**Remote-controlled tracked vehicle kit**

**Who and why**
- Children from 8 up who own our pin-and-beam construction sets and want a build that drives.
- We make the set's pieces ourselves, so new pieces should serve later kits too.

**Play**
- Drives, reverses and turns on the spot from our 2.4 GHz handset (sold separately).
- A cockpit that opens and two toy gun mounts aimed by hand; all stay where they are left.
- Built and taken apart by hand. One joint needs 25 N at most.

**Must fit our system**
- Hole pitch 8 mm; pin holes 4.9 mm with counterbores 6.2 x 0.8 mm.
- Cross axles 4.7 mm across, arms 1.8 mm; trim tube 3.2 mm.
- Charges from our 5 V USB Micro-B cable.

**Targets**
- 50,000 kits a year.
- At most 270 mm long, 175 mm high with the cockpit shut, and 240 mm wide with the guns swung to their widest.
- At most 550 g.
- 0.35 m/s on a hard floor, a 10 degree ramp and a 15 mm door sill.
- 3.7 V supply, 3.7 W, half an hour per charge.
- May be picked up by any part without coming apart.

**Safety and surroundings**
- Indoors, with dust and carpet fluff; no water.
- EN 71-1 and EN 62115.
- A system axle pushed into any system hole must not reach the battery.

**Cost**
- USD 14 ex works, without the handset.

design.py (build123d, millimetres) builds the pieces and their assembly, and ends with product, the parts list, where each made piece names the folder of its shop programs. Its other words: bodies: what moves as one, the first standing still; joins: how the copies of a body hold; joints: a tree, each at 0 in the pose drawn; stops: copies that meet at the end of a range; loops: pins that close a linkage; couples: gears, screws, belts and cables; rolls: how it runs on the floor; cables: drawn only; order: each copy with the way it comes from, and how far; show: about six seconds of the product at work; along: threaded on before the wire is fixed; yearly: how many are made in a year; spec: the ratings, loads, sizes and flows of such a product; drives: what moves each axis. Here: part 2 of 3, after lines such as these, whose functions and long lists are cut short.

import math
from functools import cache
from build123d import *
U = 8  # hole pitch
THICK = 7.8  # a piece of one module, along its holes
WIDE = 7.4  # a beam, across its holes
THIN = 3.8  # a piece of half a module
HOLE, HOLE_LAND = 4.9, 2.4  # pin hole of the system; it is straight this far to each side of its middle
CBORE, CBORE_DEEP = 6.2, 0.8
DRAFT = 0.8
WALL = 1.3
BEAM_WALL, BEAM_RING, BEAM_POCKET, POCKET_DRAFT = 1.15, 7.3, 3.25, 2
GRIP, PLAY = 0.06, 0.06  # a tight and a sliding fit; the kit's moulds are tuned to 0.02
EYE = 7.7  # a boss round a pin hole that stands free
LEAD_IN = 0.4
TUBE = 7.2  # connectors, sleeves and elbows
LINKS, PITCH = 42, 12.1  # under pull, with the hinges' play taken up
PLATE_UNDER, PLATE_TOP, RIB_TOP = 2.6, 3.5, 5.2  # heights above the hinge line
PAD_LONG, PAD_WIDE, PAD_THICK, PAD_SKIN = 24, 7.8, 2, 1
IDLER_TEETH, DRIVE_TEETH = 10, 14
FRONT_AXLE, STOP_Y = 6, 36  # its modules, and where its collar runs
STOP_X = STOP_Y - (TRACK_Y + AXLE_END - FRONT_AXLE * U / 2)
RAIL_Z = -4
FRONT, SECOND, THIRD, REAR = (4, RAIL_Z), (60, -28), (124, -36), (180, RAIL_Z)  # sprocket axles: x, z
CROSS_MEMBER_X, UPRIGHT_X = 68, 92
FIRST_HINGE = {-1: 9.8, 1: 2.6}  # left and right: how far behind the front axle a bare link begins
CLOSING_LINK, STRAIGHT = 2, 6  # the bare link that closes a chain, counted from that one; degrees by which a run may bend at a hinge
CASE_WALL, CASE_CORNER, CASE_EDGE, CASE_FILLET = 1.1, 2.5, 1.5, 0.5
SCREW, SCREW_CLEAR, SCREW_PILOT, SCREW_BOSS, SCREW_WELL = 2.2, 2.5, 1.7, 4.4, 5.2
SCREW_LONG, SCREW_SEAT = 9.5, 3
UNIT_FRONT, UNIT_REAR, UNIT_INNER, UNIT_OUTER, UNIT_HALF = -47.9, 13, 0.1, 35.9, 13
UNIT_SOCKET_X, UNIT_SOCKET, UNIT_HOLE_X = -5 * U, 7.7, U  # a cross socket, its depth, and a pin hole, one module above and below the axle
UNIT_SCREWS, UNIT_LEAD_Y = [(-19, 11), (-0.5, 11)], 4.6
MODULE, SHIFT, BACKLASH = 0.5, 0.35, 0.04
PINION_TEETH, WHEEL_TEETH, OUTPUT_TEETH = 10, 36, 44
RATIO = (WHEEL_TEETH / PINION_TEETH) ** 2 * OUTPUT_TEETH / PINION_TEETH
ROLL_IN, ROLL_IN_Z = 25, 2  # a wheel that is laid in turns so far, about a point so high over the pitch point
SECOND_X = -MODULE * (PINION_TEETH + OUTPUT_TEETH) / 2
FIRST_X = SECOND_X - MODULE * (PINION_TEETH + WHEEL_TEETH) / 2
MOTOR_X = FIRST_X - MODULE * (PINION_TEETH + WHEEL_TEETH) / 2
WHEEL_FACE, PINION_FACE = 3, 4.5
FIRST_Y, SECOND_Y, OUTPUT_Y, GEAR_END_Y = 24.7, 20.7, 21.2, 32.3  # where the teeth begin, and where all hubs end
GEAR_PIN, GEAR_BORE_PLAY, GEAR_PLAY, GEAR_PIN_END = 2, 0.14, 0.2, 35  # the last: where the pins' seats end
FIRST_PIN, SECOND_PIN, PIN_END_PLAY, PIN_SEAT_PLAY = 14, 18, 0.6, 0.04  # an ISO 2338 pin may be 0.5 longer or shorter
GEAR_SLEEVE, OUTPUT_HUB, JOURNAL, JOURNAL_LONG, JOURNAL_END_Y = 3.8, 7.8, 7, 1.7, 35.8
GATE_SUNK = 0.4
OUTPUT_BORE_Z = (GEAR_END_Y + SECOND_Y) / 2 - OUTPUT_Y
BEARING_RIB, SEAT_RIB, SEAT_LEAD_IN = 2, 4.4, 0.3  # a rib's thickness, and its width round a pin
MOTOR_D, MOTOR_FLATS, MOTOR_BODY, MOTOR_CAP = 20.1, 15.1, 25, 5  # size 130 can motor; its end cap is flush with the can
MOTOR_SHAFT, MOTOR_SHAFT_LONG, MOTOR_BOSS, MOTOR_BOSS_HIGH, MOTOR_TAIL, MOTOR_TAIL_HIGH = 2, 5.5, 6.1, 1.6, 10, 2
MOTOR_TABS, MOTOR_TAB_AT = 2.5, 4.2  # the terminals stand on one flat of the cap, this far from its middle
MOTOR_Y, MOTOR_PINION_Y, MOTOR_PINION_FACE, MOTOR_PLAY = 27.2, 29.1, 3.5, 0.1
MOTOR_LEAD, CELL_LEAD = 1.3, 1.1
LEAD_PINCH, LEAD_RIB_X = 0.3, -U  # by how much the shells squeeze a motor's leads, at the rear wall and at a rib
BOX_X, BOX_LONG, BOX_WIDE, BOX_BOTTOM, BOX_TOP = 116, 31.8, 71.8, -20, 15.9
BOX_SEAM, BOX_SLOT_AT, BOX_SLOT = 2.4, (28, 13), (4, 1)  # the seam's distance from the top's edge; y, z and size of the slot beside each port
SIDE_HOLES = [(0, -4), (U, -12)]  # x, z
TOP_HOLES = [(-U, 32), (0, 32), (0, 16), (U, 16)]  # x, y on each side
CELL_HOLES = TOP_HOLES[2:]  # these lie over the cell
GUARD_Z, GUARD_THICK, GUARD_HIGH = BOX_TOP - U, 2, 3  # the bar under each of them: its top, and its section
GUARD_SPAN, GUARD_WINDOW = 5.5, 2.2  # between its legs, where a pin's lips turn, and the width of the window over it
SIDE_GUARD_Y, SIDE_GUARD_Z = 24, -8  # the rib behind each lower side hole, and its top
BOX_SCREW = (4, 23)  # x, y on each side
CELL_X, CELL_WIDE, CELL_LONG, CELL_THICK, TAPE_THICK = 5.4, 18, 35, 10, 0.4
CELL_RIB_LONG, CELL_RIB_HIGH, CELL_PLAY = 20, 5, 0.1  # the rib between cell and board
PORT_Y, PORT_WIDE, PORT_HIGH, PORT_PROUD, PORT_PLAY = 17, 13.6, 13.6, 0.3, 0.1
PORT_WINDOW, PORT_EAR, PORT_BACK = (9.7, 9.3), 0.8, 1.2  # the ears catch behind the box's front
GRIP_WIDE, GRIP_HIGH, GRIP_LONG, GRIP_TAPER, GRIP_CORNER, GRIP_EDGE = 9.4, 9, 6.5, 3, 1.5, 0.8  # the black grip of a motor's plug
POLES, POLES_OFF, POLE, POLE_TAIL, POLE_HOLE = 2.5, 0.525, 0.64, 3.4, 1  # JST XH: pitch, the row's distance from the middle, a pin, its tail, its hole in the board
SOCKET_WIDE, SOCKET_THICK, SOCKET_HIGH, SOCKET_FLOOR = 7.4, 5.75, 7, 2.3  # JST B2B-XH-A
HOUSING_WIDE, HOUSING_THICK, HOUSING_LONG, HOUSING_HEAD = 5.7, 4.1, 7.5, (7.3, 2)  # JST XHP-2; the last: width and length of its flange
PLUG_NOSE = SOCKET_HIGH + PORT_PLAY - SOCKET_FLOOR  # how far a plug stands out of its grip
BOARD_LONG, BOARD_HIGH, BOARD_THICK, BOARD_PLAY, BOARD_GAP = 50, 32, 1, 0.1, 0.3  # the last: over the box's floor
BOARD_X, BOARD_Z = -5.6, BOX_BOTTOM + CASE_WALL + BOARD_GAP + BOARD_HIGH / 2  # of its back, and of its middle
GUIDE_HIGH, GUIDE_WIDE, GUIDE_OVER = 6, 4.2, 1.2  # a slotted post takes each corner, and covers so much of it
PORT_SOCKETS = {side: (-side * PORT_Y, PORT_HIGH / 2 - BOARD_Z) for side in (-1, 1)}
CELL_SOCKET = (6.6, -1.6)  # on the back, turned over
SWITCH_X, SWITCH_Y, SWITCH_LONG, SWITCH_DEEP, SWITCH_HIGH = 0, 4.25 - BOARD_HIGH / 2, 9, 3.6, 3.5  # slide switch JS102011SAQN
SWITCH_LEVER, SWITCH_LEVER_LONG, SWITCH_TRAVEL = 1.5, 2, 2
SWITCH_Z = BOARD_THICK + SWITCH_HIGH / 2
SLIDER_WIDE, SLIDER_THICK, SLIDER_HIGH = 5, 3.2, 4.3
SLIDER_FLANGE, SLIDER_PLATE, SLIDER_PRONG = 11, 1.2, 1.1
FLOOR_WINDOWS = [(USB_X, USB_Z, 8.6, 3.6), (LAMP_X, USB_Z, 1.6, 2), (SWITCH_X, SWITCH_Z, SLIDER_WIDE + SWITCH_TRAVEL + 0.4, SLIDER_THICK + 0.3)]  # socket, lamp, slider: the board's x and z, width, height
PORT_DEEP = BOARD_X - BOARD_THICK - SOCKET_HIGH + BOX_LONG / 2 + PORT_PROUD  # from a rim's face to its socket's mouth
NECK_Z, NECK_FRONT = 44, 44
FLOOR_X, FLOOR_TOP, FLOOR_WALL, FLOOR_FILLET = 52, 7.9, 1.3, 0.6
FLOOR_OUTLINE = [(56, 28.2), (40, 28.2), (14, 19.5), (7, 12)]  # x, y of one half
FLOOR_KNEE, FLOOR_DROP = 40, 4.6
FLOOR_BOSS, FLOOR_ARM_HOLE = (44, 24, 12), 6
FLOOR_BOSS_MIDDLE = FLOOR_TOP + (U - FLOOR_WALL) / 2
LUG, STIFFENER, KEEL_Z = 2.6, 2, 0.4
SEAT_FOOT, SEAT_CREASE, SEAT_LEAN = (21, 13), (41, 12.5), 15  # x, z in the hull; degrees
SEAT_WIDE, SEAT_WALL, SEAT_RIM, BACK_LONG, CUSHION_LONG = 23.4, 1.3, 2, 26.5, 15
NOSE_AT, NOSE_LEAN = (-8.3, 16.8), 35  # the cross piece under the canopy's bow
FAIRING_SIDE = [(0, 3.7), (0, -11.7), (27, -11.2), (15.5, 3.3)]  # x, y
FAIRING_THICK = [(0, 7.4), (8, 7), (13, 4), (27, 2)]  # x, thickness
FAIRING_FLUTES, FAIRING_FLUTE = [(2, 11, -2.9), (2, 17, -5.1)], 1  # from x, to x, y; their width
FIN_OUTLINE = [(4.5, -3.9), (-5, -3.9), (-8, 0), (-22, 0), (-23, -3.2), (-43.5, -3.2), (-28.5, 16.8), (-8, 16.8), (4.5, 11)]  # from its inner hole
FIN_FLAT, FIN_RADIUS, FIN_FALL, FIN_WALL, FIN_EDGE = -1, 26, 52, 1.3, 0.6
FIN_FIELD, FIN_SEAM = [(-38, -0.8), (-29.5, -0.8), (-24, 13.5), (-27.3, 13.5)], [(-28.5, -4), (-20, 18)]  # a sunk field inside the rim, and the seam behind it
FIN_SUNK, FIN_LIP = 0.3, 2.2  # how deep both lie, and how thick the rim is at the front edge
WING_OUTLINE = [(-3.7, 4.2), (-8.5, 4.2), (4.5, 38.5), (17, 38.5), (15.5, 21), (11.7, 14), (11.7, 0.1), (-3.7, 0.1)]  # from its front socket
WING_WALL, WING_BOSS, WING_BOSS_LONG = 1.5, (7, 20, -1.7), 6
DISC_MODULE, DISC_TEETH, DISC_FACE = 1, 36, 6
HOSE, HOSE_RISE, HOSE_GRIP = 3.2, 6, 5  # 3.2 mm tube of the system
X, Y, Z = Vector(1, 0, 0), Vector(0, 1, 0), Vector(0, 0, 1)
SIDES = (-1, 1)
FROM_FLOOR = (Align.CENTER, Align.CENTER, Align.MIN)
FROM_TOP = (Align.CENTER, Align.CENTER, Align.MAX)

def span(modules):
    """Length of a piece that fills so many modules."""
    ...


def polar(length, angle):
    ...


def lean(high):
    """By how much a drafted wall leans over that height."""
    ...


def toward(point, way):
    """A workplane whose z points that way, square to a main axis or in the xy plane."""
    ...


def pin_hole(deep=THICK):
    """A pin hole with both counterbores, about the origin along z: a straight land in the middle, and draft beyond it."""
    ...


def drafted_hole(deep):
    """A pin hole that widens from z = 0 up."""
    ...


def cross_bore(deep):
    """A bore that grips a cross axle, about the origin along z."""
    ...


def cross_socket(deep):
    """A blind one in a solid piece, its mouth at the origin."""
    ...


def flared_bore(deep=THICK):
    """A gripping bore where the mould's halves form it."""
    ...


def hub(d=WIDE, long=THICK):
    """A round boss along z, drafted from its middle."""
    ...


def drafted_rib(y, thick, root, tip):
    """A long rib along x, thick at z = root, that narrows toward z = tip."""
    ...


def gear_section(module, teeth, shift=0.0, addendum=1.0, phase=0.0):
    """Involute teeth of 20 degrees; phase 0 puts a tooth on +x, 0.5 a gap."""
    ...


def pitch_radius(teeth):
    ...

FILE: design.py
def make_toothed_disc():
    r = DISC_MODULE * DISC_TEETH / 2
    with BuildPart() as part:
        extrude(gear_section(DISC_MODULE, DISC_TEETH), DISC_FACE / 2, both=True)
        with BuildSketch(Plane.XZ):  # both sides are bevelled and dished
            Polygon((0, 0), (r + 1.5, 0), (r + 1.5, 0.8), (r - 1.3, DISC_FACE / 2), (r - 2.5, DISC_FACE / 2), (r - 2.6, 0.55), (0, 0.55), align=None)
            mirror(about=Plane.XZ)
        revolve(axis=Axis.Z, mode=Mode.INTERSECT)
        add(hub())
        add(pin_hole(), mode=Mode.SUBTRACT)
        with PolarLocations(U + 1, 4):
            Cylinder(HOLE / 2, THICK, mode=Mode.SUBTRACT)
    return part.part


def make_fairing():
    """Points along +x from two sockets at y = 0 and y = -U; z is its thickness."""
    with BuildPart() as part:
        with BuildSketch() as side:
            Polygon(*FAIRING_SIDE, align=None)
            fillet(side.vertices().sort_by(Axis.X)[-2], 9)
            fillet(side.vertices().sort_by(Axis.X)[-1], 2.2)
        extrude(amount=U, both=True)
        for x, thick in FAIRING_THICK:
            with BuildSketch(Plane.YZ.offset(x)):
                with Locations((-U / 2, 0)):
                    SlotOverall(U + WIDE + 0.1, thick)
        loft(ruled=True, mode=Mode.INTERSECT)
        with Locations(toward((0, 0, 0), X), toward((0, -U, 0), X)):
            add(cross_socket(U - 0.1), mode=Mode.SUBTRACT)
        with BuildPart(mode=Mode.SUBTRACT):  # two shallow flutes on each side
            with BuildSketch():
                for start, end, y in FAIRING_FLUTES:
                    with Locations(((start + end) / 2, y)):
                        SlotOverall(end - start, FAIRING_FLUTE)
            extrude(amount=U, both=True)
            with BuildSketch(Plane.XZ):
                floor = [(x, thick / 2 - FAIRING_FLUTE / 2) for x, thick in FAIRING_THICK]
                Polygon(*[(x, -z) for x, z in floor], *floor[::-1], align=None)
            extrude(amount=2 * U, both=True, mode=Mode.SUBTRACT)
    return part.part


NOSE_DOWN = (-Z).rotate(Axis.Y, -NOSE_LEAN)
NOSE_TOP = Vector(NOSE_AT[0], 0, NOSE_AT[1])
NOSE_FOOT = NOSE_TOP + NOSE_DOWN * 2 * U


def floor_line(z):
    """The floor's top, seen from the side and shifted by z."""
    front, rear = FLOOR_OUTLINE[-1][0], FLOOR_OUTLINE[0][0]
    return [(front, FLOOR_TOP - FLOOR_DROP + z), (FLOOR_KNEE, FLOOR_TOP + z), (rear, FLOOR_TOP + z)]


def make_floor():
    """Drawn where it lies in the hull."""
    x, y, z = FLOOR_BOSS
    (front, low), _, (rear, _) = floor_line(0)
    under = FLOOR_TOP - FLOOR_WALL
    with BuildPart() as part:
        with BuildSketch(Plane.XZ):
            Polygon(*floor_line(-FLOOR_WALL), *floor_line(0)[::-1], align=None)
        extrude(amount=4 * U, both=True)
        with BuildSketch() as plan:
            Polygon(*FLOOR_OUTLINE, *[(u, -v) for u, v in FLOOR_OUTLINE[::-1]], align=None)
            fillet(plan.vertices().group_by(Axis.X)[0] + plan.vertices().group_by(Axis.X)[1], 6)
        extrude(amount=2 * U, mode=Mode.INTERSECT)
        for way in SIDES:
            with BuildSketch(Plane.XZ):  # keel from the fork to the foot
                Polygon((front, KEEL_Z), (SEAT_FOOT[0], KEEL_Z), (FLOOR_X - 2.2, under - 3), (FLOOR_X - 2.2, under + 0.3), *floor_line(0.3 - FLOOR_WALL)[1::-1], align=None)
            add(extrude(amount=U, both=True, mode=Mode.PRIVATE) & drafted_rib(-way * (THICK + LUG + 0.2) / 2, STIFFENER + 0.2, FLOOR_TOP, -U))
            fillet([edge for edge in part.edges(Select.NEW) if edge.length > U], FLOOR_FILLET)
        for way in SIDES:
            with BuildSketch(Plane.XY.offset(FLOOR_TOP)):
                with Locations((x, way * y)):
                    Circle(U / 2)
            extrude(amount=U, taper=DRAFT)
            with BuildSketch(Plane.YZ.offset(x)):  # rear arm
                with Locations((way * y, z)):
                    Circle(WIDE / 2)
                    Polygon((-WIDE / 2 - 0.1, FLOOR_TOP - z), (WIDE / 2 + 0.1, FLOOR_TOP - z), (WIDE / 2, 0), (-WIDE / 2, 0), align=None)
            extrude(amount=rear - x)
            with Locations((x, way * y, FLOOR_BOSS_MIDDLE)):
                add(pin_hole(U + FLOOR_WALL), mode=Mode.SUBTRACT)
            with Locations(toward((rear, way * y, z), X)):
                Cylinder(HOLE / 2, 2 * FLOOR_ARM_HOLE, mode=Mode.SUBTRACT)
            with BuildSketch(Plane.XY.offset(under)):  # foot
                with Locations((FLOOR_X, way * U)):
                    Circle(EYE / 2)
            extrude(amount=FLOOR_WALL - THICK, taper=DRAFT)
            with Locations((FLOOR_X, way * U, FLOOR_TOP - THICK / 2)):
                add(pin_hole(), mode=Mode.SUBTRACT)
            with BuildSketch(Plane.XZ.offset(way * (THICK + LUG + 0.2) / 2)):  # fork for the nose
                with Locations((NOSE_FOOT.X, NOSE_FOOT.Z)):
                    Circle(BEAM_RING / 2)
                Polygon((NOSE_FOOT.X, KEEL_Z), (front + 4, KEEL_Z), (front + 4, low), (front + 7, low + 0.6), (NOSE_FOOT.X, NOSE_FOOT.Z + 2.5), align=None)
            extrude(amount=LUG / 2, both=True)
        with BuildSketch(Plane.XZ):  # lug for the seat
            with Locations(SEAT_FOOT):
                Circle(WIDE / 2)
                Polygon((-WIDE / 2 - 0.2, -8.8), (WIDE / 2 + 0.2, -7.8), (WIDE / 2, 0), (-WIDE / 2, 0), align=None)
        add(extrude(amount=U, both=True, mode=Mode.PRIVATE) & drafted_rib(0, LUG, FLOOR_TOP - FLOOR_DROP, 3 * U))
        with Locations(Plane(NOSE_FOOT, x_dir=NOSE_DOWN, z_dir=Y)):
            add(cross_bore(2 * U), mode=Mode.SUBTRACT)
        with Locations(toward((SEAT_FOOT[0], 0, SEAT_FOOT[1]), Y)):
            Cylinder(HOLE / 2, THICK, mode=Mode.SUBTRACT)
    return part.part


def in_seat(x, z):
    """A point of the hull in the seat's own x and z, in which neither cushion nor back overhangs."""
    rear, up = x - SEAT_CREASE[0], z - SEAT_CREASE[1]
    c, s = polar(1, SEAT_TILT)
    return Vector(up * c + rear * s, up * s - rear * c)


SEAT_TILT = 2 * SEAT_LEAN
SEAT_HEAD_AT, SEAT_FOOT_AT = in_seat(NECK_FRONT, NECK_Z), in_seat(*SEAT_FOOT)


def seat_line(out):
    """The seat's face from the side, or a line that lies so far in front of it: front edge, crease, shoulders."""
    (x, z), (up, rear) = SEAT_CREASE, polar(1, SEAT_LEAN)
    crease = (x - out * (1 - rear) / up, z + out)
    return [in_seat(x - CUSHION_LONG, z + out), in_seat(*crease), in_seat(x + BACK_LONG * rear - out * up, z + BACK_LONG * up + out * rear)]


def make_seat():
    """The crease lies on the y axis."""
    face, back, rim = seat_line(0), seat_line(-SEAT_WALL), seat_line(SEAT_RIM)
    r = WIDE / 2
    with BuildPart() as part:
        with BuildSketch(Plane.XZ):
            Polygon(*back, *face[::-1], align=None)
        extrude(amount=SEAT_WIDE / 2, both=True)
        with BuildSketch(Plane.XZ.offset(SEAT_WIDE / 2), Plane.XZ.offset(1.5 * SEAT_WALL - SEAT_WIDE / 2)):  # rims
            Polygon(face[1], face[2], rim[2] - (rim[2] - rim[1]).normalized(), face[1] + (face[0] - face[1]).normalized() * SEAT_RIM, align=None)
        extrude(amount=-1.5 * SEAT_WALL)
        for centre, k, way, wide in ((SEAT_HEAD_AT, 2, 1, THICK), (SEAT_FOOT_AT, 0, -1, span(2))):  # head rest and front roll, each on an axle
            inner = centre.X - way * (r + 0.15)
            with BuildSketch(Plane.XZ):
                with Locations(centre):
                    Circle(r)
                Polygon(*[centre - Vector(way * r, 0), face[k] * (inner / face[k].X), face[k], back[k], centre + Vector(way, -r + 0.3)][::way], align=None)
            extrude(amount=wide / 2, both=True)
        with BuildSketch(Plane.XY.offset(SEAT_FOOT_AT.Y - U)):  # slot for the floor's lug
            with Locations((SEAT_FOOT_AT.X, 0)):
                Rectangle(U + 1, LUG + 0.2)
        extrude(amount=2 * U, taper=-DRAFT, mode=Mode.SUBTRACT)
        with Locations(*[toward((p.X, 0, p.Y), Y) for p in (SEAT_HEAD_AT, SEAT_FOOT_AT)]):
            add(cross_bore(2 * U), mode=Mode.SUBTRACT)
    return part.part


def fin_line(deep):
    """The fin's top from the front, or a line so deep under it: where it starts, where it starts to fall, a point on the fall, its tip."""
    fall = [polar(FIN_RADIUS - deep, 90 - k * FIN_FALL / 2) for k in range(3)]
    return [(-U, THICK / 2 - deep)] + [(FIN_FLAT + y, THICK / 2 - FIN_RADIUS + z) for y, z in fall]


def fin_layer(top, under):
    """What lies between two depths under the fin's top."""
    above, below = fin_line(top), fin_line(under)
    with BuildPart() as layer:
        with BuildSketch(Plane.YZ):
            with BuildLine():
                Polyline(below[1], below[0], above[0], above[1])
                ThreePointArc(*above[1:])
                Line(above[3], below[3])
                ThreePointArc(*below[1:])
            make_face()
        extrude(amount=6 * U, both=True)
    return layer.part


def make_fin(side=1):
    """Two pin holes at y = 0 and U; it reaches out along +y, or mirrored along -y."""
    nose, tip = Vector(FIN_OUTLINE[5]), Vector(FIN_OUTLINE[6])
    with BuildPart() as part:
        with BuildSketch() as plan:
            Polygon(*FIN_OUTLINE[::-1], align=None)
            fillet([v for v in plan.vertices() if v.Y > U], 6)
            fillet([v for v in plan.vertices() if v.Y < 1], 1.5)
        extrude(amount=U, both=True)
        add(fin_layer(0, FIN_LIP), mode=Mode.INTERSECT)
        sides = [face for face in part.faces() if abs(face.normal_at().Z) < 0.01]
        top = [face for face in part.faces() if face.normal_at().Z > 0.5]
        fillet([edge for face in top for edge in face.edges() if any(edge in other.edges() for other in sides)], FIN_EDGE)
        with BuildSketch():  # behind the rim of the front edge it is thinner
            Polygon(nose + X * 2 - Y * 0.5, (U, -U), (U, 3 * U), tip + X * 2.7 + Y * 0.5, align=None)
        add(extrude(amount=U, both=True, mode=Mode.PRIVATE) & fin_layer(FIN_WALL, U / 2), mode=Mode.SUBTRACT)
        with BuildSketch() as sunk:
            Polygon(*FIN_FIELD, align=None)
            fillet(sunk.vertices(), 0.6)
            with BuildLine():
                Line(*FIN_SEAM)
            trace(line_width=0.5)
        add(extrude(amount=U, both=True, mode=Mode.PRIVATE) & fin_layer(-1, FIN_SUNK), mode=Mode.SUBTRACT)
        with BuildSketch(Plane.XY.offset(-THICK / 2)):
            with Locations((0, 0), (0, U)):
                Circle(WIDE / 2)
            with Locations((0, U / 2)):
                Rectangle(3, U / 2)
        add(extrude(amount=THICK, taper=-DRAFT, mode=Mode.PRIVATE) & fin_layer(FIN_WALL / 2, 1.5 * U))
        with Locations((0, U, THICK / 2)):
            Cone(WIDE / 2 + lean(THIN), WIDE / 2, THIN, align=FROM_TOP)
        with BuildSketch(Plane.XZ):  # rib
            skin, end = THICK / 2 - FIN_WALL - 0.8, FIN_FIELD[1][0]
            Polygon((0, skin + 1), (end, skin + 1), (end, skin), (-U / 2, skin - 4), (0, skin - 4), align=None)
        add(extrude(amount=U, both=True, mode=Mode.PRIVATE) & drafted_rib(U / 2, FIN_WALL, THICK / 2, -U))
        with Locations((0, 0, 0), (0, U, 0)):
            add(pin_hole(), mode=Mode.SUBTRACT)
        if side < 0:
            mirror(about=Plane.XZ, mode=Mode.REPLACE)
    return part.part


def make_wing(side=1):
    """Two sockets at x = 0 and U in its root; it reaches out along +y, or mirrored along -y."""
    top = WIDE / 2
    x, y, z = WING_BOSS
    with BuildPart() as part:
        with BuildSketch(Plane.XY.offset(top)) as plan:
            Polygon(*WING_OUTLINE[::-1], align=None)
            fillet([v for v in plan.vertices() if v.Y > U or v.X < -U], 2.5)
        extrude(amount=-WING_WALL)
        with BuildSketch(Plane.XZ.offset(-0.1)):  # root
            with Locations((U / 2, 0)):
                SlotCenterToCenter(U, TUBE - 0.2)
                Polygon((-7.5, 0), (7.5, 0), (7.6, top - 1), (-7.6, top - 1), align=None)
        add(extrude(amount=-U, mode=Mode.PRIVATE) & drafted_rib(U / 2 + 0.05, THICK - 0.1, top, -U))
        with Locations(toward((0, 0, 0), Y), toward((U, 0, 0), Y)):
            add(cross_socket(U), mode=Mode.SUBTRACT)
        with BuildSketch(Plane.YZ.offset(x)):  # two holes under the wing
            with Locations((y + U / 2, z)):
                SlotCenterToCenter(U, TUBE - 0.2)
                Polygon((-7.5, 0), (7.5, 0), (7.6, top - z - 1), (-7.6, top - z - 1), align=None)
        add(extrude(amount=U, both=True, mode=Mode.PRIVATE) & drafted_rib(-x - WING_BOSS_LONG / 2, WING_BOSS_LONG, top, -U).rotate(Axis.Z, 90))
        with BuildSketch(Plane.XY.offset(top - 0.5)):  # rib from the root to them
            rib = [Vector(U / 2, U - 1), Vector(x + 2.4, y - 2.7)]
            Polygon(*[p + X * STIFFENER / 2 for p in rib], *[p - X * STIFFENER / 2 for p in rib[::-1]], align=None)
        extrude(amount=-6.5, taper=DRAFT)
        with Locations(toward((x, y, z), X), toward((x, y + U, z), X)):
            Cylinder(HOLE / 2, 2 * WING_BOSS_LONG, mode=Mode.SUBTRACT)
            Cylinder(CBORE / 2, 2 * CBORE_DEEP, mode=Mode.SUBTRACT)
        if side < 0:
            mirror(about=Plane.XZ, mode=Mode.REPLACE)
    return part.part


def make_hose_arch():
    """Its bore is left out."""
    with BuildPart() as part:
        with BuildLine(Plane.XZ) as path:
            Line((-U, -HOSE_GRIP), (-U, 0))
            EllipticalCenterArc((0, 0), U, HOSE_RISE, start_angle=0, arc_size=180)
            Line((U, 0), (U, -HOSE_GRIP))
        with BuildSketch(Plane.XY.offset(-HOSE_GRIP)):
            with Locations((-U, 0)):
                Circle((HOSE + GRIP) / 2)
        sweep(path=path.wire())
    return part.part


# ================================================================ motor units and receiver box: the shells part at z = 0
def both_sides(points):
    return [(x, way * y) for x, y in points for way in SIDES]


def motor_section(more=0.0):
    """The can, flats toward y."""
    with BuildSketch() as section:
        Circle((MOTOR_D + more) / 2)
        Rectangle(MOTOR_D + 1, MOTOR_FLATS + more, mode=Mode.INTERSECT)
    return section.sketch


def seat_section(d):
    """Round a shaft, with a lead-in at the parting on both sides; x points up."""
    with BuildSketch() as section:
        Circle(d / 2)
        Polygon((0, -d / 2 - SEAT_LEAD_IN), (d / 2 * 0.9, 0), (0, d / 2 + SEAT_LEAD_IN), (-d / 2 * 0.9, 0), align=None)
    return section.sketch


def tub(long, wide, height):
    """A bare shell about the origin; height is negative for a lower one."""
    far = -1 if height > 0 else 0
    with BuildPart() as part:
        with BuildSketch():
            RectangleRounded(long, wide, CASE_CORNER)
        extrude(amount=height, taper=DRAFT)
        fillet(part.faces().sort_by(Axis.Z)[far].edges(), CASE_EDGE)
        with BuildPart(mode=Mode.SUBTRACT) as room:
            with BuildSketch():
                RectangleRounded(long - 2 * CASE_WALL, wide - 2 * CASE_WALL, CASE_CORNER - CASE_WALL)
            extrude(amount=height - math.copysign(CASE_WALL, height), taper=DRAFT)
            fillet(room.faces().sort_by(Axis.Z)[far].edges(), CASE_FILLET)
    return part.part


def pin_seat(deep):
    """For a pin hole at the origin of a wall that faces +y, so deep over the floor: a pad behind the wall, and the rib behind which the pin catches."""
    with BuildPart() as seat:
        with BuildSketch(Plane.XY.offset(U / 2)):
            with Locations((0, CBORE_DEEP + WALL / 2 + 0.05 - THICK)):
                Rectangle(U + 0.2, WALL)
            with Locations((0, -CASE_WALL - 0.2)):
                Rectangle(U + 0.2, 1)
        extrude(amount=-U / 2 - deep - 0.2, taper=-0.5)
    return seat.part


def side_hole():
    """Through such a wall and rib, about the wall's face."""
    with BuildPart() as hole:
        with Locations(toward((0, 0, 0), Y)):
            Cylinder(HOLE / 2, 2 * THICK)
            Cylinder(CBORE / 2, 2 * CBORE_DEEP)
    return hole.part


def with_screw_wells(shell, screws, height):
    """A lower shell with its screw columns."""
    with BuildPart() as part:
        add(shell)
        with BuildSketch():
            with Locations(*screws):
                Circle(SCREW_WELL / 2 + CASE_WALL)
        extrude(amount=height + CASE_WALL - 0.2, taper=-DRAFT)
        fillet(part.edges(Select.NEW), CASE_FILLET)
        with BuildSketch(Plane.XY.offset(-SCREW_SEAT)):
            with Locations(*screws):
                Circle(SCREW_WELL / 2)
        extrude(amount=height, taper=-DRAFT, mode=Mode.SUBTRACT)
        with Locations(*screws):
            Cylinder(SCREW_CLEAR / 2, 2 * SCREW_SEAT + 1, mode=Mode.SUBTRACT)
            Cylinder(SCREW_BOSS / 2 + 0.05, 2, mode=Mode.SUBTRACT)
    return part.part


def with_screw_bosses(shell, screws, height):
    """An upper shell with its screw bosses, whose tips locate it."""
    with BuildPart() as part:
        add(shell)
        with BuildSketch(Plane.XY.offset(-1)):
            with Locations(*screws):
                Circle(SCREW_BOSS / 2 - 0.05)
        extrude(amount=height - CASE_WALL + 1.2, taper=-0.5)
        with Locations(*[(x, y, -1) for x, y in screws]):
            Cone(SCREW_PILOT / 2 + 0.04, SCREW_PILOT / 2 - 0.05, SCREW_LONG, align=FROM_FLOOR, mode=Mode.SUBTRACT)
    return part.part


UNIT_MIDDLE, UNIT_SIZE = ((UNIT_FRONT + UNIT_REAR) / 2, (UNIT_INNER + UNIT_OUTER) / 2), (UNIT_REAR - UNIT_FRONT, UNIT_OUTER - UNIT_INNER)

@cache
def unit_shell():
    """What both shells of a motor unit have, drawn as the lower one: the tub, the ribs, its mounting holes, and half of every seat."""
    floor = CASE_WALL - UNIT_HALF
    tail_y, outer_y, half = MOTOR_Y - MOTOR_BODY, GEAR_END_Y + GEAR_PLAY, SEAT_RIB / 2
    pins = ((FIRST_X, FIRST_Y, FIRST_PIN + PIN_END_PLAY), (SECOND_X, SECOND_Y, SECOND_PIN + PIN_END_PLAY))
    walls = [Pos(UNIT_HOLE_X, UNIT_OUTER, -U), Pos(UNIT_HOLE_X, UNIT_INNER, -U) * Rot(Z=180)]
    ribs = [  # from x, to x, from y, thickness
        *[(x - half, x + half, y - GEAR_PLAY - BEARING_RIB, BEARING_RIB) for x, y, _ in pins],  # the pins' inner seats
        *[(x - half, x + half, GEAR_PIN_END - long - CASE_WALL, CASE_WALL) for x, _, long in pins],  # their stops
        *[(x - half, x + half, outer_y, GEAR_PIN_END - outer_y) for x, _, _ in pins],  # their outer seats
        (-5, 5, SECOND_Y - GEAR_PLAY - BEARING_RIB, BEARING_RIB),
        (-5, 5, outer_y, GEAR_PIN_END - outer_y),
        (MOTOR_X - 10.5, MOTOR_X + 5, MOTOR_Y + MOTOR_PLAY, WALL),
        (MOTOR_X - 10.5, MOTOR_X + 9.5, tail_y + MOTOR_CAP + 1, CASE_WALL),  # holds the can by its flats
        (MOTOR_X - 7, MOTOR_X + 7, tail_y - MOTOR_PLAY - WALL, WALL),  # stops it
        (LEAD_RIB_X, LEAD_RIB_X + CASE_WALL, CASE_WALL, 2 * (UNIT_LEAD_Y - CASE_WALL))]  # grips its leads
    with BuildPart() as part:
        with Locations(UNIT_MIDDLE):
            add(tub(*UNIT_SIZE, -UNIT_HALF))
        with BuildSketch():
            for a, b, y, thick in ribs:
                with Locations(((a + b) / 2, y + thick / 2)):
                    Rectangle(b - a, thick)
        extrude(amount=floor - 0.2, taper=-0.5)
        with BuildSketch(Plane.XY.offset(TUBE / 2 - U)):  # round the cross socket
            with Locations((UNIT_SOCKET_X, GEAR_PIN_END)):
                Rectangle(TUBE - 0.4, GEAR_PIN_END - MOTOR_Y - 1, align=(Align.CENTER, Align.MAX))
        extrude(amount=floor - 0.2 + U - TUBE / 2, taper=-0.5)
        with Locations(*walls):
            add(pin_seat(-U - floor))
            add(side_hole(), mode=Mode.SUBTRACT)
        with Locations(toward((UNIT_SOCKET_X, UNIT_OUTER, -U), Y)):
            add(cross_socket(UNIT_SOCKET), mode=Mode.SUBTRACT)
        for x, _, long in pins:
            with BuildSketch(toward((x, GEAR_PIN_END, 0), -Y)):
                add(seat_section(GEAR_PIN + PIN_SEAT_PLAY))
            extrude(amount=long, mode=Mode.SUBTRACT)
        with Locations(toward((0, 2 * U, 0), Y)):
            Cylinder((JOURNAL + GEAR_PLAY) / 2, 3 * U, align=FROM_FLOOR, mode=Mode.SUBTRACT)
        with Locations(toward((MOTOR_X, MOTOR_Y, 0), Y)):
            Cylinder((MOTOR_BOSS + MOTOR_PLAY) / 2, 2 * MOTOR_BOSS_HIGH + 0.4, mode=Mode.SUBTRACT)
        with BuildSketch(toward((MOTOR_X, tail_y + MOTOR_CAP, 0), Y)):
            add(motor_section(2 * MOTOR_PLAY))
        extrude(amount=MOTOR_CAP, mode=Mode.SUBTRACT)
        with Locations(toward((MOTOR_X, 0, 0), Y)):
            Cylinder((MOTOR_TAIL + MOTOR_PLAY) / 2, 2 * tail_y + 1, mode=Mode.SUBTRACT)
        with BuildSketch(Plane.YZ.offset(UNIT_REAR)):  # the two shells pinch the leads in this slot, at the wall and at the rib
            with Locations((UNIT_LEAD_Y, 0)):
                SlotOverall(2 * (MOTOR_LEAD + LEAD_PINCH), MOTOR_LEAD - LEAD_PINCH)
        extrude(amount=LEAD_RIB_X - CASE_WALL - UNIT_REAR, mode=Mode.SUBTRACT)
    return part.part


def make_motor_base():
    return with_screw_wells(unit_shell(), UNIT_SCREWS, -UNIT_HALF)


def make_motor_cover():
    return with_screw_bosses(unit_shell().mirror(Plane.XY), UNIT_SCREWS, UNIT_HALF)


def with_board_guides(shell, edge, wall):
    """Two slotted posts on a shell's floor or ceiling at z = wall, for the board's edge at z = edge."""
    way, middle = math.copysign(1, edge - wall), BOARD_X - BOARD_THICK / 2
    with BuildPart() as part:
        add(shell)
        with BuildSketch(Plane.XY.offset(wall + way * GUIDE_HIGH)):
            with Locations(*both_sides([(middle, BOARD_LONG / 2 + CASE_WALL - GUIDE_OVER / 2)])):
                Rectangle(GUIDE_WIDE, GUIDE_OVER + 2 * CASE_WALL)
        extrude(amount=-way * (GUIDE_HIGH + 0.2), taper=-0.5)
        fillet(part.edges(Select.NEW), CASE_FILLET)
        with BuildSketch(Plane.XY.offset(edge)):
            with Locations((middle, 0)):
                Rectangle(BOARD_THICK + 2 * BOARD_PLAY, BOARD_LONG + 2 * BOARD_PLAY)
        extrude(amount=way * GUIDE_HIGH, taper=-4, mode=Mode.SUBTRACT)
    return part.part


def make_lower_shell():
    floor = BOX_BOTTOM + CASE_WALL
    with BuildPart() as part:
        add(with_board_guides(tub(BOX_LONG, BOX_WIDE, BOX_BOTTOM), floor + BOARD_GAP, floor))
        walls = {Pos(x, way * BOX_WIDE / 2, z) * Rot(Z=90 - 90 * way): z for x, z in SIDE_HOLES for way in SIDES}
        for wall, z in walls.items():
            add(pin_seat(z - floor).moved(wall))
        with Locations(*walls):
            add(side_hole(), mode=Mode.SUBTRACT)
        with BuildSketch(Plane.XY.offset(floor + CELL_RIB_HIGH)):  # sets the cell by the rear wall, away from the solder tips behind the board
            with Locations((CELL_X - CELL_WIDE / 2 - CELL_PLAY, 0)):
                Rectangle(CASE_WALL, CELL_RIB_LONG, align=(Align.MAX, Align.CENTER))
        extrude(amount=-CELL_RIB_HIGH - 0.2, taper=-0.5)
        for x, z, wide, high in FLOOR_WINDOWS:
            with Locations((BOARD_X - z, -x, BOX_BOTTOM)):
                Box(high, wide, 3 * CASE_WALL, mode=Mode.SUBTRACT)
        add(with_screw_wells(part.part, both_sides([BOX_SCREW]), BOX_BOTTOM), mode=Mode.REPLACE)
        column = BOX_SCREW[0] + (SCREW_WELL + CASE_WALL) / 2
        with BuildSketch(Plane.XY.offset(SIDE_GUARD_Z)):  # from each screw column to the rear wall: shuts the side holes off from the cell
            with Locations(*both_sides([(column, SIDE_GUARD_Y)])):
                Rectangle((BOX_LONG - CASE_WALL) / 2 - column, CASE_WALL, align=(Align.MIN, Align.CENTER))
        extrude(amount=floor - SIDE_GUARD_Z - 0.2, taper=-0.5)
    return part.part


def make_upper_shell():
    front, bosses = -BOX_LONG / 2, BOX_TOP - THICK + CBORE_DEEP
    with BuildPart() as part:
        add(with_board_guides(tub(BOX_LONG, BOX_WIDE, BOX_TOP), BOARD_Z + BOARD_HIGH / 2 + BOARD_PLAY, BOX_TOP - CASE_WALL))
        with BuildSketch(Plane.XY.offset(bosses)):
            with Locations(*both_sides(TOP_HOLES)):
                Circle(TUBE / 2 - 0.15)
        extrude(amount=THICK - CBORE_DEEP - CASE_WALL + 0.1, taper=-DRAFT)
        with BuildSketch(Plane.XY.offset(GUARD_Z - GUARD_HIGH)):  # a bar under each hole over the cell stops an axle that is pushed in
            with Locations(*both_sides(CELL_HOLES)):
                Rectangle(GUARD_THICK, GUARD_SPAN + 2 * CASE_WALL)
        extrude(amount=U + GUARD_HIGH - CASE_WALL + 0.1, taper=-DRAFT)
        with BuildSketch(Plane.XY.offset(GUARD_Z)):
            with Locations(*both_sides(CELL_HOLES)):
                Circle(GUARD_SPAN / 2)
                Rectangle(GUARD_WINDOW, U, mode=Mode.INTERSECT)
        extrude(amount=U, taper=-DRAFT, mode=Mode.SUBTRACT)
        with Locations(*[(x, y, bosses) for x, y in both_sides(TOP_HOLES)]):
            add(drafted_hole(THICK), mode=Mode.SUBTRACT)
        with Locations(*[(x, y, BOX_TOP) for x, y in both_sides(TOP_HOLES)]):
            Cylinder(CBORE / 2, 2 * CBORE_DEEP, mode=Mode.SUBTRACT)
        with Locations((front + BOX_SEAM, 0, BOX_TOP)):  # seam along the front of the top
            Box(0.5, BOX_WIDE - 2 * CASE_CORNER, 0.4, mode=Mode.SUBTRACT)
        for way in SIDES:
            with Locations((front, way * PORT_Y, 0)):
                Box(3 * CASE_WALL, PORT_WIDE + 2 * PORT_PLAY, PORT_HIGH + PORT_PLAY, align=FROM_FLOOR, mode=Mode.SUBTRACT)
            with Locations((front, way * BOX_SLOT_AT[0], BOX_SLOT_AT[1])):
                Box(3 * CASE_WALL, *BOX_SLOT, mode=Mode.SUBTRACT)
    return with_screw_bosses(part.part, both_sides([BOX_SCREW]), BOX_TOP)


PORT_EARS_Z = -PORT_PROUD - CASE_WALL - lean(PORT_HIGH) - PORT_PLAY


def make_port_rim():
    """The shroud of a motor socket: it is pressed on the socket and guides the plug. Its face lies on z = 0."""
    with BuildPart() as part:
        with BuildSketch():
            RectangleRounded(PORT_WIDE, PORT_HIGH, 0.4)
        extrude(amount=PORT_EARS_Z)
        with BuildSketch(Plane.XY.offset(PORT_EARS_Z)):
            RectangleRounded(PORT_WIDE + 2 * PORT_EAR, PORT_HIGH, 0.4)
        extrude(amount=-PORT_DEEP - PORT_BACK - PORT_EARS_Z)
        with BuildSketch(Plane.XY.offset(-PORT_DEEP)):
            RectangleRounded(*PORT_WINDOW, 0.6)
        extrude(amount=PORT_DEEP, taper=-2, mode=Mode.SUBTRACT)
        Box(SOCKET_WIDE - GRIP, SOCKET_THICK - GRIP, 2 * U, mode=Mode.SUBTRACT)
    return part.part


def make_plug_grip():
    """Moulded over a motor's plug and leads, whose entries are sealed first; it closes round the plug's flange. Its front lies on z = 0, and the leads leave its other end."""
    with BuildPart() as part:
        with BuildSketch(Plane.XZ):
            Trapezoid(GRIP_WIDE, GRIP_LONG, 90 - GRIP_TAPER, align=(Align.CENTER, Align.MIN))
        extrude(amount=GRIP_HIGH, taper=DRAFT)
        with BuildSketch(Plane.YZ):
            Trapezoid(GRIP_HIGH, GRIP_LONG, 90 - GRIP_TAPER, align=(Align.CENTER, Align.MIN))
        extrude(amount=GRIP_WIDE, both=True, mode=Mode.INTERSECT)
        left, *_, right = part.faces().sort_by(Axis.Y)[0].edges().sort_by(Axis.X)
        fillet([left, right], GRIP_CORNER)
        fillet(part.faces().sort_by(Axis.Z)[-1].edges().sort_by(Axis.Y)[:-1], GRIP_EDGE)
        mirror(about=Plane.XZ)
        with Locations((0, 0, -PLUG_NOSE)):
            add(make_plug(), mode=Mode.SUBTRACT)
        with GridLocations(POLES, 0, 2, 1):
            Cylinder(MOTOR_LEAD / 2, 3 * GRIP_LONG, mode=Mode.SUBTRACT)
    return part.part


def make_slider():
    """A thumb piece along +z, a plate that the box's floor keeps in, and a fork on the switch's lever."""
    gap = SWITCH_LEVER + 0.2
    with BuildPart() as part:
        with BuildSketch():
            RectangleRounded(SLIDER_WIDE, SLIDER_THICK, 0.6)
        extrude(amount=SLIDER_HIGH, taper=2 * DRAFT)
        fillet(part.faces().sort_by(Axis.Z)[-1].edges(), 0.4)
        Box(SLIDER_FLANGE, SLIDER_THICK, SLIDER_PLATE, align=FROM_TOP)
        with Locations((0, 0, -SLIDER_PLATE)):
            Box(gap + 2 * WALL, SLIDER_THICK - 0.4, SLIDER_PRONG, align=FROM_TOP)
            Box(gap, U, SLIDER_PRONG, align=FROM_TOP, mode=Mode.SUBTRACT)
            Box(gap, U, SLIDER_PLATE - 0.4, align=FROM_FLOOR, mode=Mode.SUBTRACT)
    return part.part


@cache
def pinion_section():
    return gear_section(MODULE, PINION_TEETH, SHIFT, addendum=0.85)


def make_motor_pinion():
    with BuildPart() as part:
        extrude(pinion_section(), MOTOR_PINION_FACE)
        Cylinder((MOTOR_SHAFT - GRIP) / 2, 3 * MOTOR_PINION_FACE, mode=Mode.SUBTRACT)
        Cone(MOTOR_SHAFT / 2 + 0.2, MOTOR_SHAFT / 2 - 0.1, LEAD_IN, align=FROM_FLOOR, mode=Mode.SUBTRACT)
    return part.part


def make_cluster_gear(begins):
    """A pinion from z = 0, a wheel, and a sleeve out to the case's wall."""
    with BuildPart() as part:
        extrude(pinion_section(), PINION_FACE)
        with BuildSketch(Plane.XY.offset(PINION_FACE)):
            add(gear_section(MODULE, WHEEL_TEETH, -SHIFT, phase=0.5))
        extrude(amount=WHEEL_FACE)
        with BuildSketch(Plane.XY.offset(PINION_FACE + WHEEL_FACE)):
            Circle(MODULE * WHEEL_TEETH / 2 - 2.2)
        extrude(amount=-WHEEL_FACE / 2, mode=Mode.SUBTRACT)
        with BuildSketch(Plane.XY.offset(PINION_FACE + WHEEL_FACE / 2)):
            Circle(GEAR_SLEEVE / 2 + 0.1)
        extrude(amount=GEAR_END_Y - begins - PINION_FACE - WHEEL_FACE / 2, taper=DRAFT)
        Cylinder((GEAR_PIN + GEAR_BORE_PLAY) / 2, 4 * U, mode=Mode.SUBTRACT)
        with Locations((GEAR_SLEEVE / 2, 0, GEAR_END_Y - begins)):  # the gate lies in this notch
            Box(GEAR_SLEEVE / 2 + 0.4, 1.2, 2 * GATE_SUNK, mode=Mode.SUBTRACT)
    return part.part


def make_output_gear():
    """The wheel stands on z = 0."""
    shoulder = SECOND_Y - OUTPUT_Y
    with BuildPart() as part:
        extrude(gear_section(MODULE, OUTPUT_TEETH, -SHIFT, phase=0.5), WHEEL_FACE)
        with BuildSketch(Plane.XY.offset(WHEEL_FACE)):
            Circle(MODULE * OUTPUT_TEETH / 2 - 2.2)
        extrude(amount=-WHEEL_FACE / 2, mode=Mode.SUBTRACT)
        with BuildSketch(Plane.XY.offset(shoulder)):
            Circle(OUTPUT_HUB / 2 + 0.1)
        extrude(amount=-shoulder)
        with BuildSketch():
            Circle(OUTPUT_HUB / 2 + 0.1)
        extrude(amount=GEAR_END_Y - OUTPUT_Y, taper=0.5)
        with Locations((0, 0, shoulder - JOURNAL_LONG)):
            Cylinder(JOURNAL / 2, JOURNAL_END_Y - SECOND_Y + JOURNAL_LONG, align=FROM_FLOOR)
        with Locations((0, 0, OUTPUT_BORE_Z)):
            add(flared_bore(2.5 * U), mode=Mode.SUBTRACT)
    return part.part


def make_board():
    """The bare board."""
    with BuildPart() as part:
        with BuildSketch():
            Rectangle(BOARD_LONG, BOARD_HIGH)
            with Locations(*[(x, y + POLES_OFF) for x, y in PORT_SOCKETS.values()], (CELL_SOCKET[0], CELL_SOCKET[1] - POLES_OFF)):
                with GridLocations(POLES, 0, 2, 1):
                    Circle(POLE_HOLE / 2, mode=Mode.SUBTRACT)
        extrude(amount=BOARD_THICK)
    return part.part


# ---------------------------------------------------------------- bought
def make_motor_can():
    """The front lies on z = 0, the shaft points to +z, the terminals to +y."""
    with BuildPart() as part:
        extrude(motor_section(), -MOTOR_BODY)
        fillet(part.faces().sort_by(Axis.Z)[-1].edges(), 0.9)
        Cylinder(MOTOR_BOSS / 2, MOTOR_BOSS_HIGH, align=FROM_FLOOR)
        Cylinder(MOTOR_SHAFT / 2 + 0.02, 2 * MOTOR_BOSS_HIGH + 2, mode=Mode.SUBTRACT)
        with Locations((0, 0, -MOTOR_BODY)):
            Cylinder(MOTOR_TAIL / 2, MOTOR_TAIL_HIGH, align=FROM_TOP)
        with Locations((0, (MOTOR_FLATS + MOTOR_TABS) / 2, MOTOR_CAP / 2 - MOTOR_BODY)):
            with GridLocations(2 * MOTOR_TAB_AT, 0, 2, 1):
                Box(1.5, MOTOR_TABS, 0.4)
    return part.part


def make_motor_shaft():
    """Its end is knurled for the pinion."""
    with BuildPart() as part:
        with Locations((0, 0, MOTOR_SHAFT_LONG)):
            Cylinder(MOTOR_SHAFT / 2, MOTOR_SHAFT_LONG + MOTOR_BOSS_HIGH + 0.9, align=FROM_TOP)
        chamfer(part.edges().group_by(Axis.Z)[-1], 0.2)
    return part.part


def make_switch():
    """It stands on z = 0; the lever comes out toward -x."""
    with BuildPart() as part:
        Box(SWITCH_DEEP, SWITCH_LONG, SWITCH_HIGH, align=FROM_FLOOR)
        with Locations((SWITCH_DEEP / 2, 0, 0)):
            with GridLocations(0, 2.5, 1, 3):
                Box(3.8, 0.6, 0.3, align=FROM_FLOOR)
        with Locations((-SWITCH_DEEP / 2, 0, SWITCH_HIGH / 2)):
            Box(SWITCH_DEEP, SWITCH_LEVER + SWITCH_TRAVEL, SWITCH_LEVER + 0.1, mode=Mode.SUBTRACT)
        with Locations((0, 0, SWITCH_HIGH / 2)):
            Box(SWITCH_LEVER + 0.1, SWITCH_LONG / 2 + SWITCH_TRAVEL, SWITCH_LEVER + 0.1, mode=Mode.SUBTRACT)
    return part.part


def make_switch_lever():
    """It points along -x from the switch's middle."""
    with BuildPart() as part:
        Box(SWITCH_LEVER, SWITCH_LONG / 2, SWITCH_LEVER)
        Box(SWITCH_DEEP / 2 + SWITCH_LEVER_LONG, SWITCH_LEVER, SWITCH_LEVER, align=(Align.MAX, Align.CENTER, Align.CENTER))
    return part.part


def make_gear_pin(long):
    with BuildPart() as part:
        Cylinder(GEAR_PIN / 2, long, align=FROM_FLOOR)
        chamfer(part.edges().filter_by(GeomType.CIRCLE), 0.2)
    return part.part


def make_screw():
    with BuildPart() as part:
        with BuildSketch(Plane.XZ):
            Polygon((0, -SCREW_LONG), (0.2, -SCREW_LONG), (SCREW / 2, 1.8 - SCREW_LONG), (SCREW / 2, 0), (2.1, 0), (2.1, 1.1), (1.4, 1.8), (0, 1.8), align=None)
        revolve(axis=Axis.Z)
        with Locations((0, 0, 1.8)):
            Box(2.2, 0.5, 2, mode=Mode.SUBTRACT)
            Box(0.5, 2.2, 2, mode=Mode.SUBTRACT)
    return part.part


def make_cell():
    with BuildPart() as part:
        Box(CELL_WIDE, CELL_LONG, CELL_THICK, align=FROM_FLOOR)
        fillet(part.edges().filter_by(Axis.Y), 1.8)
    return part.part


def make_socket():
    """It stands on z = 0. Two slots in one wall take the plug's keys."""
    with BuildPart() as part:
        Box(SOCKET_WIDE, SOCKET_THICK, SOCKET_HIGH, align=FROM_FLOOR)
        with Locations((0, 0, SOCKET_FLOOR)):
            Box(HOUSING_WIDE + 0.2, HOUSING_THICK + 0.2, SOCKET_HIGH, align=FROM_FLOOR, mode=Mode.SUBTRACT)
        with Locations((0, SOCKET_THICK / 2, SOCKET_FLOOR)):
            with GridLocations(POLES, 0, 2, 1):
                Box(1, 2, SOCKET_HIGH, align=FROM_FLOOR, mode=Mode.SUBTRACT)
        with Locations((0, POLES_OFF, -POLE_TAIL)):
            with GridLocations(POLES, 0, 2, 1):
                Box(POLE, POLE, POLE_TAIL + SOCKET_HIGH - 1, align=FROM_FLOOR)
    return part.part


def make_plug():
    """Its nose lies on z = 0. Its two contacts grip the socket's pins."""
    wide, long = HOUSING_HEAD
    with BuildPart() as part:
        Box(HOUSING_WIDE, HOUSING_THICK, HOUSING_LONG, align=FROM_FLOOR)
        with Locations((0, 0, HOUSING_LONG)):
            Box(wide, HOUSING_THICK, long, align=FROM_TOP)
        with Locations((0, HOUSING_THICK / 2, 0)):
            with GridLocations(POLES, 0, 2, 1):
                Box(0.7, 1.2, SOCKET_HIGH - SOCKET_FLOOR - 0.5, align=FROM_FLOOR)
        with Locations((0, POLES_OFF, 0)):
            with GridLocations(POLES, 0, 2, 1):
                Box(POLE - GRIP, POLE - GRIP, SOCKET_HIGH - SOCKET_FLOOR, align=FROM_FLOOR, mode=Mode.SUBTRACT)
    return part.part


def make_tape():
    """Under the cell."""
    with BuildPart() as part:
        Box(CELL_WIDE - 3, CELL_LONG - 5, TAPE_THICK, align=FROM_FLOOR)
    return part.part


# ================================================================ the run of the track
WHEELS = [(FRONT, IDLER_TEETH), (REAR, DRIVE_TEETH), (THIRD, IDLER_TEETH), (SECOND, IDLER_TEETH)]  # in the order in which the track passes them


def track_arcs(sag):
    """The hinge line as arcs (centre, radius, from, to), clockwise. The two sloping runs hang in arcs of radius sag; the others are as good as straight."""
    wheels = [(Vector(centre), pitch_radius(teeth)) for centre, teeth in WHEELS]
    runs = []
    for k, radius in enumerate((1e6, sag, 1e6, sag)):
        (a, ra), (b, rb) = wheels[k], wheels[(k + 1) % 4]
        apart, way = (b - a).length, (b - a).normalized()
        along = ((radius - ra) ** 2 - (radius - rb) ** 2 + apart**2) / (2 * apart)
        centre = a + way * along + Vector(way.Y, -way.X) * math.sqrt((radius - ra) ** 2 - along**2)
        runs.append((centre, radius, *(math.atan2((p - centre).Y, (p - centre).X) for p in (a, b))))
    return [arc for k, run in enumerate(runs) for arc in (run, (*wheels[(k + 1) % 4], run[3], runs[(k + 1) % 4][2]))]


def halve(low, high, too_low):
    for _ in range(36):
        middle = (low + high) / 2
        low, high = (middle, high) if too_low(middle) else (low, middle)
    return low


def walk(sag, start):
    """The hinges, one pitch apart from start on, and how far the last one overshoots the first."""
    arcs = [(c.X, c.Y, r, a, (a - b) % math.tau * r) for c, r, a, b in track_arcs(sag)]
    whole = sum(arc[-1] for arc in arcs)

    def point(s):
        s %= whole
        for x, z, r, a, long in arcs:
            if s <= long:
                return x + r * math.cos(a - s / r), z + r * math.sin(a - s / r)
            s -= long

    marks = [start]
    for _ in range(LINKS):
        last = point(marks[-1])
        marks.append(halve(marks[-1] + PITCH - 1, marks[-1] + PITCH + 1, lambda s: math.dist(point(s), last) < PITCH))
    return [Vector(x, 0, z) for x, z in map(point, marks[:-1])], marks[-1] - start - whole


@cache
def closed_chain(start):
    """The slack is what closes it."""
    sag = halve(100, 1000, lambda r: walk(r, start)[1] < 0)
    return walk(sag, start)[0]


def track_hinges(side, run=0):
    """The hinges, from the hooks of the first link on, once the track has run so many pitches ahead."""
    whole, part = divmod(-run, 1)
    hinges, first = closed_chain(FIRST_HINGE[side] + part * PITCH), (int(whole) + CLOSING_LINK + 1) % LINKS
    return hinges[first:] + hinges[:first]


def track_chords(side, run=0):
    hinges = track_hinges(side, run)
    return [b - a for a, b in zip(hinges, hinges[1:] + hinges[:1])]


def slope(way):
    """Degrees about y, from x."""
    return math.degrees(math.atan2(-way.Z, way.X))


def least_turn(angle, period=360):
    return (angle + period / 2) % period - period / 2


def off_pitch(hinge, centre, teeth):
    return abs((hinge - Vector(centre[0], 0, centre[1])).length - pitch_radius(teeth))


def wheel_angle(side, centre, teeth, run=0):
    """Degrees about y at which a notch of this sprocket lies under a hinge."""
    return slope(min(track_hinges(side, run), key=lambda hinge: off_pitch(hinge, centre, teeth)) - Vector(centre[0], 0, centre[1]))


# ================================================================ building it
# In the hull x runs rearward and y to its right. It stands nose down on the two low sprockets, and faces -y.
HULL_PITCH = math.degrees(math.atan2(SECOND[1] - THIRD[1], THIRD[0] - SECOND[0]))
AXLE_HIGH = pitch_radius(IDLER_TEETH) + RIB_TOP + PAD_THICK
HULL = Rot(Z=90) * Pos(SECOND[0], 0, AXLE_HIGH) * Rot(0, -HULL_PITCH, 0) * Pos(-SECOND[0], 0, -SECOND[1])
UNITS = {side: HULL * Pos(REAR[0], 0, REAR[1]) * Rot(X=90 - 90 * side) for side in SIDES}
BOX = HULL * Pos(BOX_X, 0, 0)
CARD = BOX * Location(Plane((BOARD_X, 0, BOARD_Z), x_dir=-Y, z_dir=-X))
SOCKETS = {side: CARD * Pos(*PORT_SOCKETS[side], BOARD_THICK) for side in SIDES}
BACK_SOCKET = CARD * Pos(*CELL_SOCKET) * Rot(X=180)
NAMES = {-1: "left", 1: "right"}

places, bodies, joins, order = {}, {"hull": []}, [], []


def at(point, x=X, y=None, z=None):
    """A piece's place: its origin, its x, and its y or z."""
    if z is None:
        z = x.cross(y) if y is not None else Z if abs(x.Z) < 0.99 else Y
    return Location(Plane(Vector(point), x_dir=x, z_dir=z))


def spot(frame, point):
    return [round(v, 3) for v in (frame * Pos(*point)).position]


def heading(frame, way):
    return [round(v, 6) for v in (frame * Pos(*way)).position - frame.position]


def turned(angle):
    """x, turned about y."""
    return X.rotate(Axis.Y, angle)


def join(kind, copy, others):
    joins.extend([copy, other, kind] for other in others)


class Bench:
    """A module that is built aside and then fitted; without a name, the vehicle itself."""

    def __init__(self, name=None, frame=HULL, body="hull"):
        self.name, self.frame, self.body, self.steps = name, frame, body, [] if name else order

    def step(self, copies, way, travel):
        self.steps.append({"put": copies, **({"from": heading(self.frame, way), "travel": travel} if way else {})})

    def lay(self, piece, place, body=None, **holds):
        """Places a copy, and joins it to others: snap=[...], press=[...] and so on."""
        places.setdefault(piece, []).append(self.frame * place)
        copy = f"{piece}-{len(places[piece])}"
        bodies.setdefault(body or self.body, []).append(copy)
        for kind, others in holds.items():
            join(kind, copy, others)
        return copy

    def put(self, piece, place, way=None, travel=20, body=None, **holds):
        """The same as a step of the order; way is the side that it comes from."""
        copy = self.lay(piece, place, body, **holds)
        self.step([copy], way, travel)
        return copy

    def pin(self, point, way, into, piece="Pin", flip=False):
        """Pushes a pin into pieces, its collar at point. Its +x end stands out toward way, or goes in first with flip."""
        return self.put(piece, at(point, -way if flip else way), way, 20 if flip else 10 * len(into), snap=into)

    def fit(self, module, way, travel=25):
        order.append({"group": module.name, "steps": module.steps})
        self.step(["@" + module.name], way, travel)


vehicle = Bench()


def build_box():
    """The board drops into the lower shell with both port rims on it, and the upper shell traps them."""
    box, floor = Bench(frame=BOX), BOX_BOTTOM + CASE_WALL
    lower = box.put("Lower shell", Pos())
    tape = box.put("Foam tape", Pos(CELL_X, 0, floor), Z, 30, glue=[lower])
    box.put("Cell", Pos(CELL_X, 0, floor + TAPE_THICK), Z, 30, glue=[tape])
    on = SWITCH_X + SWITCH_TRAVEL / 2
    Bench(frame=CARD).put("Slider", at((on, 0.1 - BOARD_GAP - BOARD_HIGH / 2, SWITCH_Z), X, z=-Y), Y, 30, "power switch")
    card = Bench("board with its switch and sockets", CARD)
    board = card.put("Board", Pos())
    switch = [card.lay("Switch", at((SWITCH_X, SWITCH_Y, BOARD_THICK), Y), solder=[board]), card.lay("Switch lever", at((on, SWITCH_Y, SWITCH_Z), Y), "power switch")]
    card.step(switch, Z, 10)
    sockets = {}
    for s in SIDES:
        card.frame = SOCKETS[s]
        sockets[s] = card.put("Socket", Pos(), Z, 10, solder=[board])
        card.put("Port rim", Pos(Z=SOCKET_HIGH + PORT_DEEP), Z, 10, press=[sockets[s]])
    card.frame = BACK_SOCKET
    back = card.put("Socket", Pos(), Z, 10, solder=[board])
    box.fit(card, Z, 30)
    Bench(frame=BACK_SOCKET).put("Plug", Pos(Z=SOCKET_FLOOR), Z, 6, press=[back])
    upper = box.put("Upper shell", Pos(), Z)
    for x, y in both_sides([BOX_SCREW]):
        box.put("Case screw", at((x, y, -SCREW_SEAT), z=-Z), -Z, 30)
    return lower, upper, sockets, switch


def build_motor_unit(s):
    """From the motor on, each shaft is laid in the base by itself, and its wheel rolls down the pinion before it into mesh."""
    name, frame, parts = NAMES[s], UNITS[s], {}
    unit = Bench(f"{name} motor unit", frame)
    parts[-1] = unit.put("Motor base", Pos())

    def roll_in(x, teeth):
        unit.steps[-1]["turn"] = {"at": spot(frame, (x - MODULE * teeth / 2, 0, ROLL_IN_Z)), "axis": heading(frame, -Y), "angle": ROLL_IN}

    last = s * wheel_angle(s, REAR, DRIVE_TEETH)
    angle = -last * RATIO
    motor = Bench(f"{name} motor with its pinion", frame)
    parts["can"] = motor.lay("Motor can", at((MOTOR_X, MOTOR_Y, 0), Z, z=Y))
    parts["shaft"] = motor.lay("Motor shaft", at((MOTOR_X, MOTOR_Y, 0), z=Y), f"{name} rotor")
    motor.step([parts["can"], parts["shaft"]], None, 0)
    parts["pinion"] = motor.put("Motor pinion", at((MOTOR_X, MOTOR_PINION_Y, 0), turned(angle), z=Y), Y, body=f"{name} rotor", press=[parts["shaft"]])
    unit.fit(motor, Z, 30)
    for stage, x, y in (("first", FIRST_X, FIRST_Y), ("second", SECOND_X, SECOND_Y)):
        angle *= -PINION_TEETH / WHEEL_TEETH
        shaft = Bench(f"{name} {stage} gear on its pin", frame)
        parts[stage] = shaft.put(f"{stage.title()} gear", at((x, y, 0), turned(angle), z=Y), body=f"{name} {stage} gear")
        shaft.put(f"{stage.title()} gear pin", at((x, GEAR_PIN_END - PIN_END_PLAY / 2, 0), z=-Y), Y)
        unit.fit(shaft, Z, 30)
        roll_in(x, WHEEL_TEETH)
    parts["output"] = unit.put("Output gear", at((0, OUTPUT_Y, 0), turned(last), z=Y), Z, 30, f"{name} drive wheel")
    roll_in(0, OUTPUT_TEETH)
    parts[1] = unit.put("Motor cover", Pos(), Z)
    for x, y in UNIT_SCREWS:
        unit.put("Case screw", at((x, y, -SCREW_SEAT), z=-Z), -Z, 30)
    face = UNIT_OUTER + 0.1
    parts["studs"] = [unit.put("Axle pin", at((UNIT_SOCKET_X, face, way * U), -Y), Y, 10, press=[parts[way]]) for way in SIDES]
    parts["pins"] = [unit.pin((UNIT_HOLE_X, face, way * U), Y, [parts[way]]) for way in SIDES]
    return unit, parts


def plug_in(s, socket):
    bench = Bench(f"{NAMES[s]} motor's plug", SOCKETS[s])
    plug = bench.put("Plug", Pos(Z=SOCKET_FLOOR), press=[socket])
    bench.put("Plug grip", Pos(Z=SOCKET_HIGH + PORT_PLAY), Z, 6, overmould=[plug])
    Bench(frame=SOCKETS[s]).fit(bench, Z, 10)

def build_track_frame(s, box, unit):
    """Gives the frame, its beam that takes the cross member, and the front axle."""
    out, bench = s * Y, Bench(f"{NAMES[s]} track frame")

    def beam_at(piece, x, y, way, pins):
        return bench.put(piece, at((x, s * y, RAIL_Z), z=Y), way, snap=pins)

    def hanger(x, y, foot, way, pins):
        return bench.put("L beam", at((x, s * y, RAIL_Z - 4 * U), Z, foot), way, snap=pins)

    def link_at(x, pins):
        return bench.put("Beam 3", at((x, s * 40, RAIL_Z + U), -Z, z=Y), -out, snap=pins)

    def pin_at(x, y, way, into, piece="Pin", flip=False):
        return bench.pin((x, s * y, RAIL_Z), way, into, piece, flip)

    splice = beam_at("Beam 5", CROSS_MEMBER_X, 40, None, [])
    pins = [pin_at(x, 44, out, [splice]) for x in (84, 92, 100)]
    front, rear = beam_at("Beam 11", FRONT[0], 48, out, pins[:1]), beam_at("Beam 13", 92, 48, out, pins[1:])
    nose = [pin_at(x, 44, -out, [front], "Long pin") for x in (12, 28, 44)]
    beam_at("Beam 5", FRONT[0], 40, -out, nose[:2])
    second = hanger(SECOND[0], 40, -X, -out, nose[2:])
    axle = bench.put("Stop axle", at((FRONT[0], s * (STOP_Y - STOP_X), RAIL_Z), out, turned(wheel_angle(s, FRONT, IDLER_TEETH))), -out, FRONT_AXLE * U, f"{NAMES[s]} front idler")
    beam_at("Beam 7", FRONT[0], 32, -out, nose)
    third = hanger(THIRD[0], 40, -X, -out, [pin_at(108, 44, -out, [rear])])
    ahead, behind = REAR[0] + UNIT_SOCKET_X, REAR[0] + UNIT_HOLE_X  # two upright links carry the motor unit by both its shells, and leave room for the drive axle's bush
    link_at(behind, [pin_at(behind, 44, -out, [rear]), *unit["pins"]])
    link = link_at(ahead, unit["studs"])
    hanger(SECOND[0], 56, X, out, [pin_at(SECOND[0], 52, out, [front, second], "Long pin", True), pin_at(76, 52, out, [front, splice], "Long pin", True)])
    hanger(THIRD[0], 56, X, out, [pin_at(THIRD[0], 52, out, [rear, third], "Long pin", True), pin_at(ahead, 52, out, [rear, link], "Long pin", True)])
    join("snap", third, [vehicle.pin((BOX_X + x, s * 36, z), out, [box]) for x, z in SIDE_HOLES])
    return bench, splice, axle
